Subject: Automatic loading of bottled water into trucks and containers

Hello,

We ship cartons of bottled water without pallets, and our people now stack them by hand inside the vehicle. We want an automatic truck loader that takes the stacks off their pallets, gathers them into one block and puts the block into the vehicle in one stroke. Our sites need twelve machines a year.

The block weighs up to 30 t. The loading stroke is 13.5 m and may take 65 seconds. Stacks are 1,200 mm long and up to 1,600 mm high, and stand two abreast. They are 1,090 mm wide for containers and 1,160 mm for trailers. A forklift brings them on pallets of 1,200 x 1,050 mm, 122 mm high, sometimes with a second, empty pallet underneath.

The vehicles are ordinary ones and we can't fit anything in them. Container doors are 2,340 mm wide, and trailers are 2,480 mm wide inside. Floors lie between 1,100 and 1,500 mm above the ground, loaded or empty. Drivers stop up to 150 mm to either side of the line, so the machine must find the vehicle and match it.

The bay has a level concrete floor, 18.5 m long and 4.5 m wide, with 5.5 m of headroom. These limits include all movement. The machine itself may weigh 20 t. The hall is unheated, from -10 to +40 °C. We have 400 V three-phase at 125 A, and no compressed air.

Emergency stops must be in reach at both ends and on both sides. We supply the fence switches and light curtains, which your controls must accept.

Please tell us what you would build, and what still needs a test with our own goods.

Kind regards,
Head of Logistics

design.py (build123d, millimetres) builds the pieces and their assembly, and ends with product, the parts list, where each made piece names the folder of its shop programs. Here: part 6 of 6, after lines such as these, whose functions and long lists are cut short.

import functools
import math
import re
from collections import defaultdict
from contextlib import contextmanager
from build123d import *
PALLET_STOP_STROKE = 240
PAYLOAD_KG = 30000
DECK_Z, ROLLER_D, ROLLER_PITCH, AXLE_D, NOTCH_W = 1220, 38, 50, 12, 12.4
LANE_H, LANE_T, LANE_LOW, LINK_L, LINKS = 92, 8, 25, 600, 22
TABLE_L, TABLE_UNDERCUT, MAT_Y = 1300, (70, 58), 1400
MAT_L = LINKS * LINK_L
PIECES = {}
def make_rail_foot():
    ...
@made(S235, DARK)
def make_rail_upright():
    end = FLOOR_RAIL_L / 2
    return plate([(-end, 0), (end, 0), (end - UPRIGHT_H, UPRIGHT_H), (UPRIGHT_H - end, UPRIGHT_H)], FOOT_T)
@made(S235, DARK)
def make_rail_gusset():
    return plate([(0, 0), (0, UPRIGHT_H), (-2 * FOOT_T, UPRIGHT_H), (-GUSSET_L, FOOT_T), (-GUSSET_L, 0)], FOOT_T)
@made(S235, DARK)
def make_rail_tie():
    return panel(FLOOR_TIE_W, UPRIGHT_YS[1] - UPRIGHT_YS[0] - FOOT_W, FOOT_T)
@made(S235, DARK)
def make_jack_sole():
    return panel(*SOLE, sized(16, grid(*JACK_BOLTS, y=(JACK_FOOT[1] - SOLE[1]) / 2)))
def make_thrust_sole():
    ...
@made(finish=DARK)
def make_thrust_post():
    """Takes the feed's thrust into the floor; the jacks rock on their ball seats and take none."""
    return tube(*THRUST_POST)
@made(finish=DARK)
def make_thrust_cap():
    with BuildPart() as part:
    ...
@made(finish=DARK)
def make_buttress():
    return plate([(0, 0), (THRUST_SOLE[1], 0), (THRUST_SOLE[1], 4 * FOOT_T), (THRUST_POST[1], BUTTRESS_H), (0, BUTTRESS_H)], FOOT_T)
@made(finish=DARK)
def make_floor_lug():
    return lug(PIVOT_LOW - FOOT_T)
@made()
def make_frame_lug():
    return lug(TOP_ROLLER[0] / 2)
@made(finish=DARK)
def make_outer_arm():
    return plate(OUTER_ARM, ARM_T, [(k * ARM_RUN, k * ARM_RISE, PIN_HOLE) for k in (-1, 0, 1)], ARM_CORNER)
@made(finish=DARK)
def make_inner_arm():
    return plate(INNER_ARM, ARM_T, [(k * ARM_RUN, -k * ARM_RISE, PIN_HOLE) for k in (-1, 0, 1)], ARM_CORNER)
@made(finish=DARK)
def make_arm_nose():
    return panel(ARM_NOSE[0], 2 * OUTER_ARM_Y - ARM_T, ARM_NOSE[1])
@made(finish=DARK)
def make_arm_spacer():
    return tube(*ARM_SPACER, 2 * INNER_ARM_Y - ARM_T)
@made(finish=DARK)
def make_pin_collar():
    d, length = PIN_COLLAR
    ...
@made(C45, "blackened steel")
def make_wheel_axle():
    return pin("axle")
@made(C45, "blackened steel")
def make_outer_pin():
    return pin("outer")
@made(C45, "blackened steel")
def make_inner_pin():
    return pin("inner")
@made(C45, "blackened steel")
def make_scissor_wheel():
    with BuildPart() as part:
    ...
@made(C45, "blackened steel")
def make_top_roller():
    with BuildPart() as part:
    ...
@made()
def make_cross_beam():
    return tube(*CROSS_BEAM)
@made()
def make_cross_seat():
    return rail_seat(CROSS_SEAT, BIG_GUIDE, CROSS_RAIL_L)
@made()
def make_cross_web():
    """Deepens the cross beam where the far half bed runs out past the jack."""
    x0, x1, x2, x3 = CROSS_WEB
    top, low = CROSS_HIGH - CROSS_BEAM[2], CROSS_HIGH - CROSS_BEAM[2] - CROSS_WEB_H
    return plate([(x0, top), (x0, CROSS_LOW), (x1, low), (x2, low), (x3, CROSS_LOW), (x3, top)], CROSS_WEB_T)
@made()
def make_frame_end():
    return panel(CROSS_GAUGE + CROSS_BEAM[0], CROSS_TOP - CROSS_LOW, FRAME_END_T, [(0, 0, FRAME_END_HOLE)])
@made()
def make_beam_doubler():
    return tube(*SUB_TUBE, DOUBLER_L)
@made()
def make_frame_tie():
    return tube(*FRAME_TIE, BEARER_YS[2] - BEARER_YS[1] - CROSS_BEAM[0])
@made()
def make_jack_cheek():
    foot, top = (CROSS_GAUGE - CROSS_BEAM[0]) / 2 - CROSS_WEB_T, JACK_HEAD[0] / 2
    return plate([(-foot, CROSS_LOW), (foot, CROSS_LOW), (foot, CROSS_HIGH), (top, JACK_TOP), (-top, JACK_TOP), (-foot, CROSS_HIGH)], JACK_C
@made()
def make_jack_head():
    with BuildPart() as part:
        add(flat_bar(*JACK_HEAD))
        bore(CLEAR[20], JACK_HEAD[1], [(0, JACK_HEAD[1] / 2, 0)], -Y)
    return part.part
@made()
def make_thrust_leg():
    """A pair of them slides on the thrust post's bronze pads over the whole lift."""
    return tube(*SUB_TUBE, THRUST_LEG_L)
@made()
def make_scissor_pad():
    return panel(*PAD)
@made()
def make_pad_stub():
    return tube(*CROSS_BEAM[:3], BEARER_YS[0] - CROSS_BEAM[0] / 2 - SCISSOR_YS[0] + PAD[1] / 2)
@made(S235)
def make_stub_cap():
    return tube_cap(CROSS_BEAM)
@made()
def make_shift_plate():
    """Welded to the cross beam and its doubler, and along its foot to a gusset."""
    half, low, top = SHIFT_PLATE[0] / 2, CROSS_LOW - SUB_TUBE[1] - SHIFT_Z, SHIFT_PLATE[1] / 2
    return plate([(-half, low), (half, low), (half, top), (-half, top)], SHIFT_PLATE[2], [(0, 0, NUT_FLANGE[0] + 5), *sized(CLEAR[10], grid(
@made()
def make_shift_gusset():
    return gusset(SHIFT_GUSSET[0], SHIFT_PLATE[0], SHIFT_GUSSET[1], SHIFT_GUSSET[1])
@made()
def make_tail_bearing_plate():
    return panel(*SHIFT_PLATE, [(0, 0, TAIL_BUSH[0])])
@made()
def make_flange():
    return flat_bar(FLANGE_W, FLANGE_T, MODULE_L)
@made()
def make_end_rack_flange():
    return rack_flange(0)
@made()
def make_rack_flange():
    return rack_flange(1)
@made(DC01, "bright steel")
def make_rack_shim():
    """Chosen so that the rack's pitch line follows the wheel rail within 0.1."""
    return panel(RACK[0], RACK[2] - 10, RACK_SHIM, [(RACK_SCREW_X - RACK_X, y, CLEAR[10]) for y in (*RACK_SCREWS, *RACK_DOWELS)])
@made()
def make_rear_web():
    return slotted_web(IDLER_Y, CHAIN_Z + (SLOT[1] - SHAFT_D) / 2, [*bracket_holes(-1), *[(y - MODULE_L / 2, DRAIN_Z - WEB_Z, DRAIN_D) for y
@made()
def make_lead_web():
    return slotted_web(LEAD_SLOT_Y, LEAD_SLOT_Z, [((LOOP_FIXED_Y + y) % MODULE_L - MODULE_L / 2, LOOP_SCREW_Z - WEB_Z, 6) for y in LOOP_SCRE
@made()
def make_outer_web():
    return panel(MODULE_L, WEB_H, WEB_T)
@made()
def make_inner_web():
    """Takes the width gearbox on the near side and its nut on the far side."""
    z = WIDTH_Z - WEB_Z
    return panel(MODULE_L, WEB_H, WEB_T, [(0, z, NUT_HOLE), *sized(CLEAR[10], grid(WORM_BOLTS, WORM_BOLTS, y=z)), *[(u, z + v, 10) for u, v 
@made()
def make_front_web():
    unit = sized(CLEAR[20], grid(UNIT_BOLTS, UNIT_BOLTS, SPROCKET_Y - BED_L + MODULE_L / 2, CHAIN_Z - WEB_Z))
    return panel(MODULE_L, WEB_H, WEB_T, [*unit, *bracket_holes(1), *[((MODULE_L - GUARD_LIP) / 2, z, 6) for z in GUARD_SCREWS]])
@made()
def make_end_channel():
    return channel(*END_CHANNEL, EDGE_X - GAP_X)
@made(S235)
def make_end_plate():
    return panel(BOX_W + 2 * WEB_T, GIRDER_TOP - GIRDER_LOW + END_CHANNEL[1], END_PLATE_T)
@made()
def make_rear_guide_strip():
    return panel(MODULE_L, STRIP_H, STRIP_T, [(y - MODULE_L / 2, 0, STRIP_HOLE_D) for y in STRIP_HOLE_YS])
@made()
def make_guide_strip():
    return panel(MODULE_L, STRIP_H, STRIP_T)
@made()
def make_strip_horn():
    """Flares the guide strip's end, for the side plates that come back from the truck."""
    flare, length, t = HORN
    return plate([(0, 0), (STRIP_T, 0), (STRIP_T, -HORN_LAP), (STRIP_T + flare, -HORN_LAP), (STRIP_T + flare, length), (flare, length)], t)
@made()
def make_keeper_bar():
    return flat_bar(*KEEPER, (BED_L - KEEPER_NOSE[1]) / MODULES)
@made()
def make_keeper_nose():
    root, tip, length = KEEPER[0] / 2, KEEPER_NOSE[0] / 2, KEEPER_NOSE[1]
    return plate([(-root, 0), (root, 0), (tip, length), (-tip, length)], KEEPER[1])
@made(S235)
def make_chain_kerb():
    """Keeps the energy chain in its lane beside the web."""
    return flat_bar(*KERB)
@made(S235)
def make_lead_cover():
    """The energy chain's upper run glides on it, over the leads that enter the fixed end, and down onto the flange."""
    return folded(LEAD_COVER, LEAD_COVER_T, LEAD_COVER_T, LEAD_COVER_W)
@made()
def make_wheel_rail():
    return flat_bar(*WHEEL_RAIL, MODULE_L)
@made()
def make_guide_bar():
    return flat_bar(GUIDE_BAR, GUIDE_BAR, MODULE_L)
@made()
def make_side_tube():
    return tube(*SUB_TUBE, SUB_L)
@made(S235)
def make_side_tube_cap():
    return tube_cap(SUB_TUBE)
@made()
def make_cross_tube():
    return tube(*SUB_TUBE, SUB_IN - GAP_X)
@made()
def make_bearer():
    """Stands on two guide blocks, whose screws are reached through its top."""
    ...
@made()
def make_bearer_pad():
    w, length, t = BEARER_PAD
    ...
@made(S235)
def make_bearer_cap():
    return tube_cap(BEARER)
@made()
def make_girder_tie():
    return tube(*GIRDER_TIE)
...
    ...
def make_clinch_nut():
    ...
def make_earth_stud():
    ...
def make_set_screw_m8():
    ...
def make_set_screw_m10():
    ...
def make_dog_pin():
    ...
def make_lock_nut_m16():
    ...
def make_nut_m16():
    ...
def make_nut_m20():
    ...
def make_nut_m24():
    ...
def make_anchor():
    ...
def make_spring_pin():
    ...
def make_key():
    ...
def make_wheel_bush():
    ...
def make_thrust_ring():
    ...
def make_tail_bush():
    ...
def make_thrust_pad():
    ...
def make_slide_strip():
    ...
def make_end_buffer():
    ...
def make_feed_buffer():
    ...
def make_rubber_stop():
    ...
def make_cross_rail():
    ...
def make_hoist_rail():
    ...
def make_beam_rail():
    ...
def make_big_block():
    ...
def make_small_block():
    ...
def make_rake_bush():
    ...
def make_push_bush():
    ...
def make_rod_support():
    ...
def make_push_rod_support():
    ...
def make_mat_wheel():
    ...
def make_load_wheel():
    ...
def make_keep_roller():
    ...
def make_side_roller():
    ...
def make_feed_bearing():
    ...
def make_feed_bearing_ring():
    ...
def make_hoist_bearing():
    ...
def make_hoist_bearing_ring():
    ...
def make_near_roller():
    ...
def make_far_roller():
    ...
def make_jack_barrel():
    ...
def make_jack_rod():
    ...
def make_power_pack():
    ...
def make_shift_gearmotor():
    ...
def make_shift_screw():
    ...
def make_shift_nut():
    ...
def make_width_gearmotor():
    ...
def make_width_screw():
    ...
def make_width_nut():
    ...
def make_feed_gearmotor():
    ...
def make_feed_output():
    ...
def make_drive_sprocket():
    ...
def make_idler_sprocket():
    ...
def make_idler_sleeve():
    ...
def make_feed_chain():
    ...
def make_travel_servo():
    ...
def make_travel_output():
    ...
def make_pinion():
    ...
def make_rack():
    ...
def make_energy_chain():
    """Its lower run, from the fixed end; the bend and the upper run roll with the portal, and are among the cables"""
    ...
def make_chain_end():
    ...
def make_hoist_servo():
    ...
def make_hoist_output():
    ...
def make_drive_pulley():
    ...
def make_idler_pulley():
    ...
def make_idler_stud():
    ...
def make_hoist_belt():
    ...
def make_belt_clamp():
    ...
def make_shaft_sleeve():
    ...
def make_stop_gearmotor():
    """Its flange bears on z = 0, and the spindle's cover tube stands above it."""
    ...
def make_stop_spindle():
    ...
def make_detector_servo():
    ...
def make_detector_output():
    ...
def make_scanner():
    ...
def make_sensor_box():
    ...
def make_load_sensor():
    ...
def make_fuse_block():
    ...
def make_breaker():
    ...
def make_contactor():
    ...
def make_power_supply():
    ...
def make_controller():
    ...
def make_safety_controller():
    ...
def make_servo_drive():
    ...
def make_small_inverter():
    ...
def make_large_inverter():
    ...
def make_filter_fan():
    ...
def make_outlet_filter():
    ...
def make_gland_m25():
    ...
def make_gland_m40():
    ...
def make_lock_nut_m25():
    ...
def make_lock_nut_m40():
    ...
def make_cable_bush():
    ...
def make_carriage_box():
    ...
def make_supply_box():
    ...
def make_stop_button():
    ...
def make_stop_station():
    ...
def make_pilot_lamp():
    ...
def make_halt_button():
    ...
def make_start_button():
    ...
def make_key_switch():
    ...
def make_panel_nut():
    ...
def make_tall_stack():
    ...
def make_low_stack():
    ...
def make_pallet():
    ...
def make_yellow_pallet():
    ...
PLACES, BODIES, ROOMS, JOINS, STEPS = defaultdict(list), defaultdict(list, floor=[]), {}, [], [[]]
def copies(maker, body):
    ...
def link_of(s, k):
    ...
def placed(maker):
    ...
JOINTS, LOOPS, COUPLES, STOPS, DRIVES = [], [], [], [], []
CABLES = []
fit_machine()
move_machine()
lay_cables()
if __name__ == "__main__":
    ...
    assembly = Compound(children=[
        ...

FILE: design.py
        *placed(make_cabinet_screw),  # Cabinet screw
        *placed(make_door_screw),  # Door screw
        *placed(make_dowel),  # Dowel
        *placed(make_clinch_nut),  # Clinch nut
        *placed(make_earth_stud),  # Earth stud
        *placed(make_set_screw_m8),  # Set screw M8
        *placed(make_set_screw_m10),  # Set screw M10
        *placed(make_dog_pin),  # Dog pin
        *placed(make_lock_nut_m16),  # Lock nut M16
        *placed(make_nut_m16),  # Nut M16
        *placed(make_nut_m20),  # Nut M20
        *placed(make_nut_m24),  # Nut M24
        *placed(make_anchor),  # Anchor
        *placed(make_spring_pin),  # Spring pin
        *placed(make_key),  # Key
        *placed(make_wheel_bush),  # Wheel bush
        *placed(make_thrust_ring),  # Thrust ring
        *placed(make_tail_bush),  # Tail bush
        *placed(make_thrust_pad),  # Thrust pad
        *placed(make_slide_strip),  # Slide strip
        *placed(make_end_buffer),  # End buffer
        *placed(make_feed_buffer),  # Feed buffer
        *placed(make_rubber_stop),  # Rubber stop
        *placed(make_cross_rail),  # Cross rail
        *placed(make_hoist_rail),  # Hoist rail
        *placed(make_beam_rail),  # Beam rail
        *placed(make_big_block),  # Big block
        *placed(make_small_block),  # Small block
        *placed(make_rake_bush),  # Rake bush
        *placed(make_push_bush),  # Push bush
        *placed(make_rod_support),  # Rod support
        *placed(make_push_rod_support),  # Push rod support
        *placed(make_mat_wheel),  # Mat wheel
        *placed(make_load_wheel),  # Load wheel
        *placed(make_keep_roller),  # Keep roller
        *placed(make_side_roller),  # Side roller
        *placed(make_feed_bearing),  # Feed bearing
        *placed(make_feed_bearing_ring),  # Feed bearing ring
        *placed(make_hoist_bearing),  # Hoist bearing
        *placed(make_hoist_bearing_ring),  # Hoist bearing ring
        *placed(make_near_roller),  # Near roller
        *placed(make_far_roller),  # Far roller
        *placed(make_jack_barrel),  # Jack barrel
        *placed(make_jack_rod),  # Jack rod
        *placed(make_power_pack),  # Power pack
        *placed(make_shift_gearmotor),  # Shift gearmotor
        *placed(make_shift_screw),  # Shift screw
        *placed(make_shift_nut),  # Shift nut
        *placed(make_width_gearmotor),  # Width gearmotor
        *placed(make_width_screw),  # Width screw
        *placed(make_width_nut),  # Width nut
        *placed(make_feed_gearmotor),  # Feed gearmotor
        *placed(make_feed_output),  # Feed output
        *placed(make_drive_sprocket),  # Drive sprocket
        *placed(make_idler_sprocket),  # Idler sprocket
        *placed(make_idler_sleeve),  # Idler sleeve
        *placed(make_feed_chain),  # Feed chain
        *placed(make_travel_servo),  # Travel servo
        *placed(make_travel_output),  # Travel output
        *placed(make_pinion),  # Pinion
        *placed(make_rack),  # Rack
        *placed(make_energy_chain),  # Energy chain
        *placed(make_chain_end),  # Chain end
        *placed(make_hoist_servo),  # Hoist servo
        *placed(make_hoist_output),  # Hoist output
        *placed(make_drive_pulley),  # Drive pulley
        *placed(make_idler_pulley),  # Idler pulley
        *placed(make_idler_stud),  # Idler stud
        *placed(make_hoist_belt),  # Hoist belt
        *placed(make_belt_clamp),  # Belt clamp
        *placed(make_shaft_sleeve),  # Shaft sleeve
        *placed(make_stop_gearmotor),  # Stop gearmotor
        *placed(make_stop_spindle),  # Stop spindle
        *placed(make_detector_servo),  # Detector servo
        *placed(make_detector_output),  # Detector output
        *placed(make_scanner),  # Scanner
        *placed(make_sensor_box),  # Sensor box
        *placed(make_load_sensor),  # Load sensor
        *placed(make_fuse_block),  # Fuse block
        *placed(make_breaker),  # Breaker
        *placed(make_contactor),  # Contactor
        *placed(make_power_supply),  # Power supply
        *placed(make_controller),  # Controller
        *placed(make_safety_controller),  # Safety controller
        *placed(make_servo_drive),  # Servo drive
        *placed(make_small_inverter),  # Small inverter
        *placed(make_large_inverter),  # Large inverter
        *placed(make_filter_fan),  # Filter fan
        *placed(make_outlet_filter),  # Outlet filter
        *placed(make_gland_m25),  # Gland M25
        *placed(make_gland_m40),  # Gland M40
        *placed(make_lock_nut_m25),  # Lock nut M25
        *placed(make_lock_nut_m40),  # Lock nut M40
        *placed(make_cable_bush),  # Cable bush
        *placed(make_carriage_box),  # Carriage box
        *placed(make_supply_box),  # Supply box
        *placed(make_stop_button),  # Stop button
        *placed(make_stop_station),  # Stop station
        *placed(make_pilot_lamp),  # Pilot lamp
        *placed(make_halt_button),  # Halt button
        *placed(make_start_button),  # Start button
        *placed(make_key_switch),  # Key switch
        *placed(make_panel_nut),  # Panel nut
        *placed(make_tall_stack),  # Tall stack
        *placed(make_low_stack),  # Low stack
        *placed(make_pallet),  # Pallet
        *placed(make_yellow_pallet),  # Yellow pallet
    ])

    product = {
        "name": "One-shot truck loader",
        "yearly": 12,
        "pieces": PIECES,
        "bodies": BODIES,
        "joins": JOINS,
        "joints": JOINTS,
        "stops": STOPS,
        "loops": LOOPS,
        "couples": COUPLES,
        "drives": DRIVES,
        "tools": [{"on": copies(make_lane_bar, link_of(-1, LINKS // 2))[-1], "at": [0, MAT_Y + MAT_L / 2, DECK_Z], "payload_kg": PAYLOAD_KG}],
        # Rails
        #   400 V three-phase with earth, 125 A: floor box with isolator, 4 x 35 mm2 lead, breaker, two contactors in series, fuse block, a lead to each of the eleven drives.
        #   Earth: from the breaker's terminal to a stud in the cabinet, which is welded to the near bed; a strap to each door and to the lift frame; the other frames through their motors' leads.
        #   24 V, 40 A: the power supply, on the breaker's fused tap, ahead of the contactors; PLC, safety controller, brakes, valves, sensors, pallet stops, detector, fan.
        #   Oil, 160 bar, 30 l/min: power pack, flow divider, two hoses to each of four jacks.
        # Each motor has a drive of its own, and one hybrid lead for power, earth, brake and encoder; the drive switches the brake and reads the encoder.
        # The PLC keeps the two motors of an axis in step by their encoders, and stops both if they part by 2 mm.
        #   Feed, 2 x 11 kW, 22 A, 33 A peak: large inverters 2 and 3, 4 mm2, along the shelf.
        #   Pump, 9.2 kW, 18 A: large inverter 1, 4 mm2, over the floor. Its valves and the jacks' transducers: PLC, bus lead to the valve block.
        #   Shift, 2 x 1.5 kW, 3.5 A: small inverters 1 and 2; width, 2 x 0.75 kW, 2 A: small inverters 3 and 4; 1.5 mm2.
        #   Travel, 2 x 7.5 kW, 17 A, 34 A for a second: servo drives 1 and 2, 2.5 mm2, through the energy chain and the carriage box.
        #   Hoists, 2 x 2.3 kW, 6 A, 9 A peak: servo drives 3 and 4, 1.5 mm2, the same way and up the near column.
        #   Pallet stops, 2 x 2.5 A: PLC, one bus lead along the shelf, from the near one on to the far one.
        #   Six emergency stops (door, four corners, far side): two channels to the safety controller, which stops the drives, takes their torque off,
        #     drops both contactors, and cuts the 24 V to valves, pallet stops and detector servo. Lamp, start, halt and key switch: safety controller.
        #   The site's fence switches and light curtain: two hard-wired channels each, from the floor box to the safety controller
        #   Fan: the PLC's 24 V terminals. Of the 1.1 kW that the drives lose at most, 0.8 leave by their heat sinks outside; the rest warms the fan's air by 6 K.
        "cables": CABLES,
        "order": STEPS[0],
        "stands": False,
        "mounted": [c for maker in (make_rail_foot, make_thrust_sole, make_anchor, make_power_pack, make_supply_box, make_trestle_foot) for c in copies(maker, "floor")],
        "spec": {
            "grams": 15000000,
            "volts": 400,
            "watts": 56000,
            # The push plate holds 30 t on the rollers, at a rolling resistance of 0.04; the rake strips two stacks off their pallets, at a friction of 0.55.
            "loads": [{"on": f"{name}-1", "newtons": newtons, "way": [0, -1, 0]} for name, newtons in (("Near push face", 6000), ("Far push face", 6000), ("Near rake bar", 7400), ("Far rake bar", 7400))],
        },
        "show": [
            {"move": {"detector": -60, "lift": 300, "shift": 120, "width": 100, "travel": -5250}, "seconds": 1.5},
            {"move": {"detector": 0, "rake lift": -1800, "near pallet stop": PALLET_STOP_STROKE, "far pallet stop": PALLET_STOP_STROKE}, "seconds": 0.8},
            {"move": {"travel": -5205}, "seconds": 0.4},
            {"move": {"rake lift": 0, "near pallet stop": 0, "far pallet stop": 0}, "seconds": 0.7},
            {"move": {"travel": 270}, "seconds": 1},
            {"move": {"push lift": -1950}, "seconds": 0.7},
            {"move": {"feed": 6870, "travel": 7140}, "seconds": 2.5},
        ],
    }
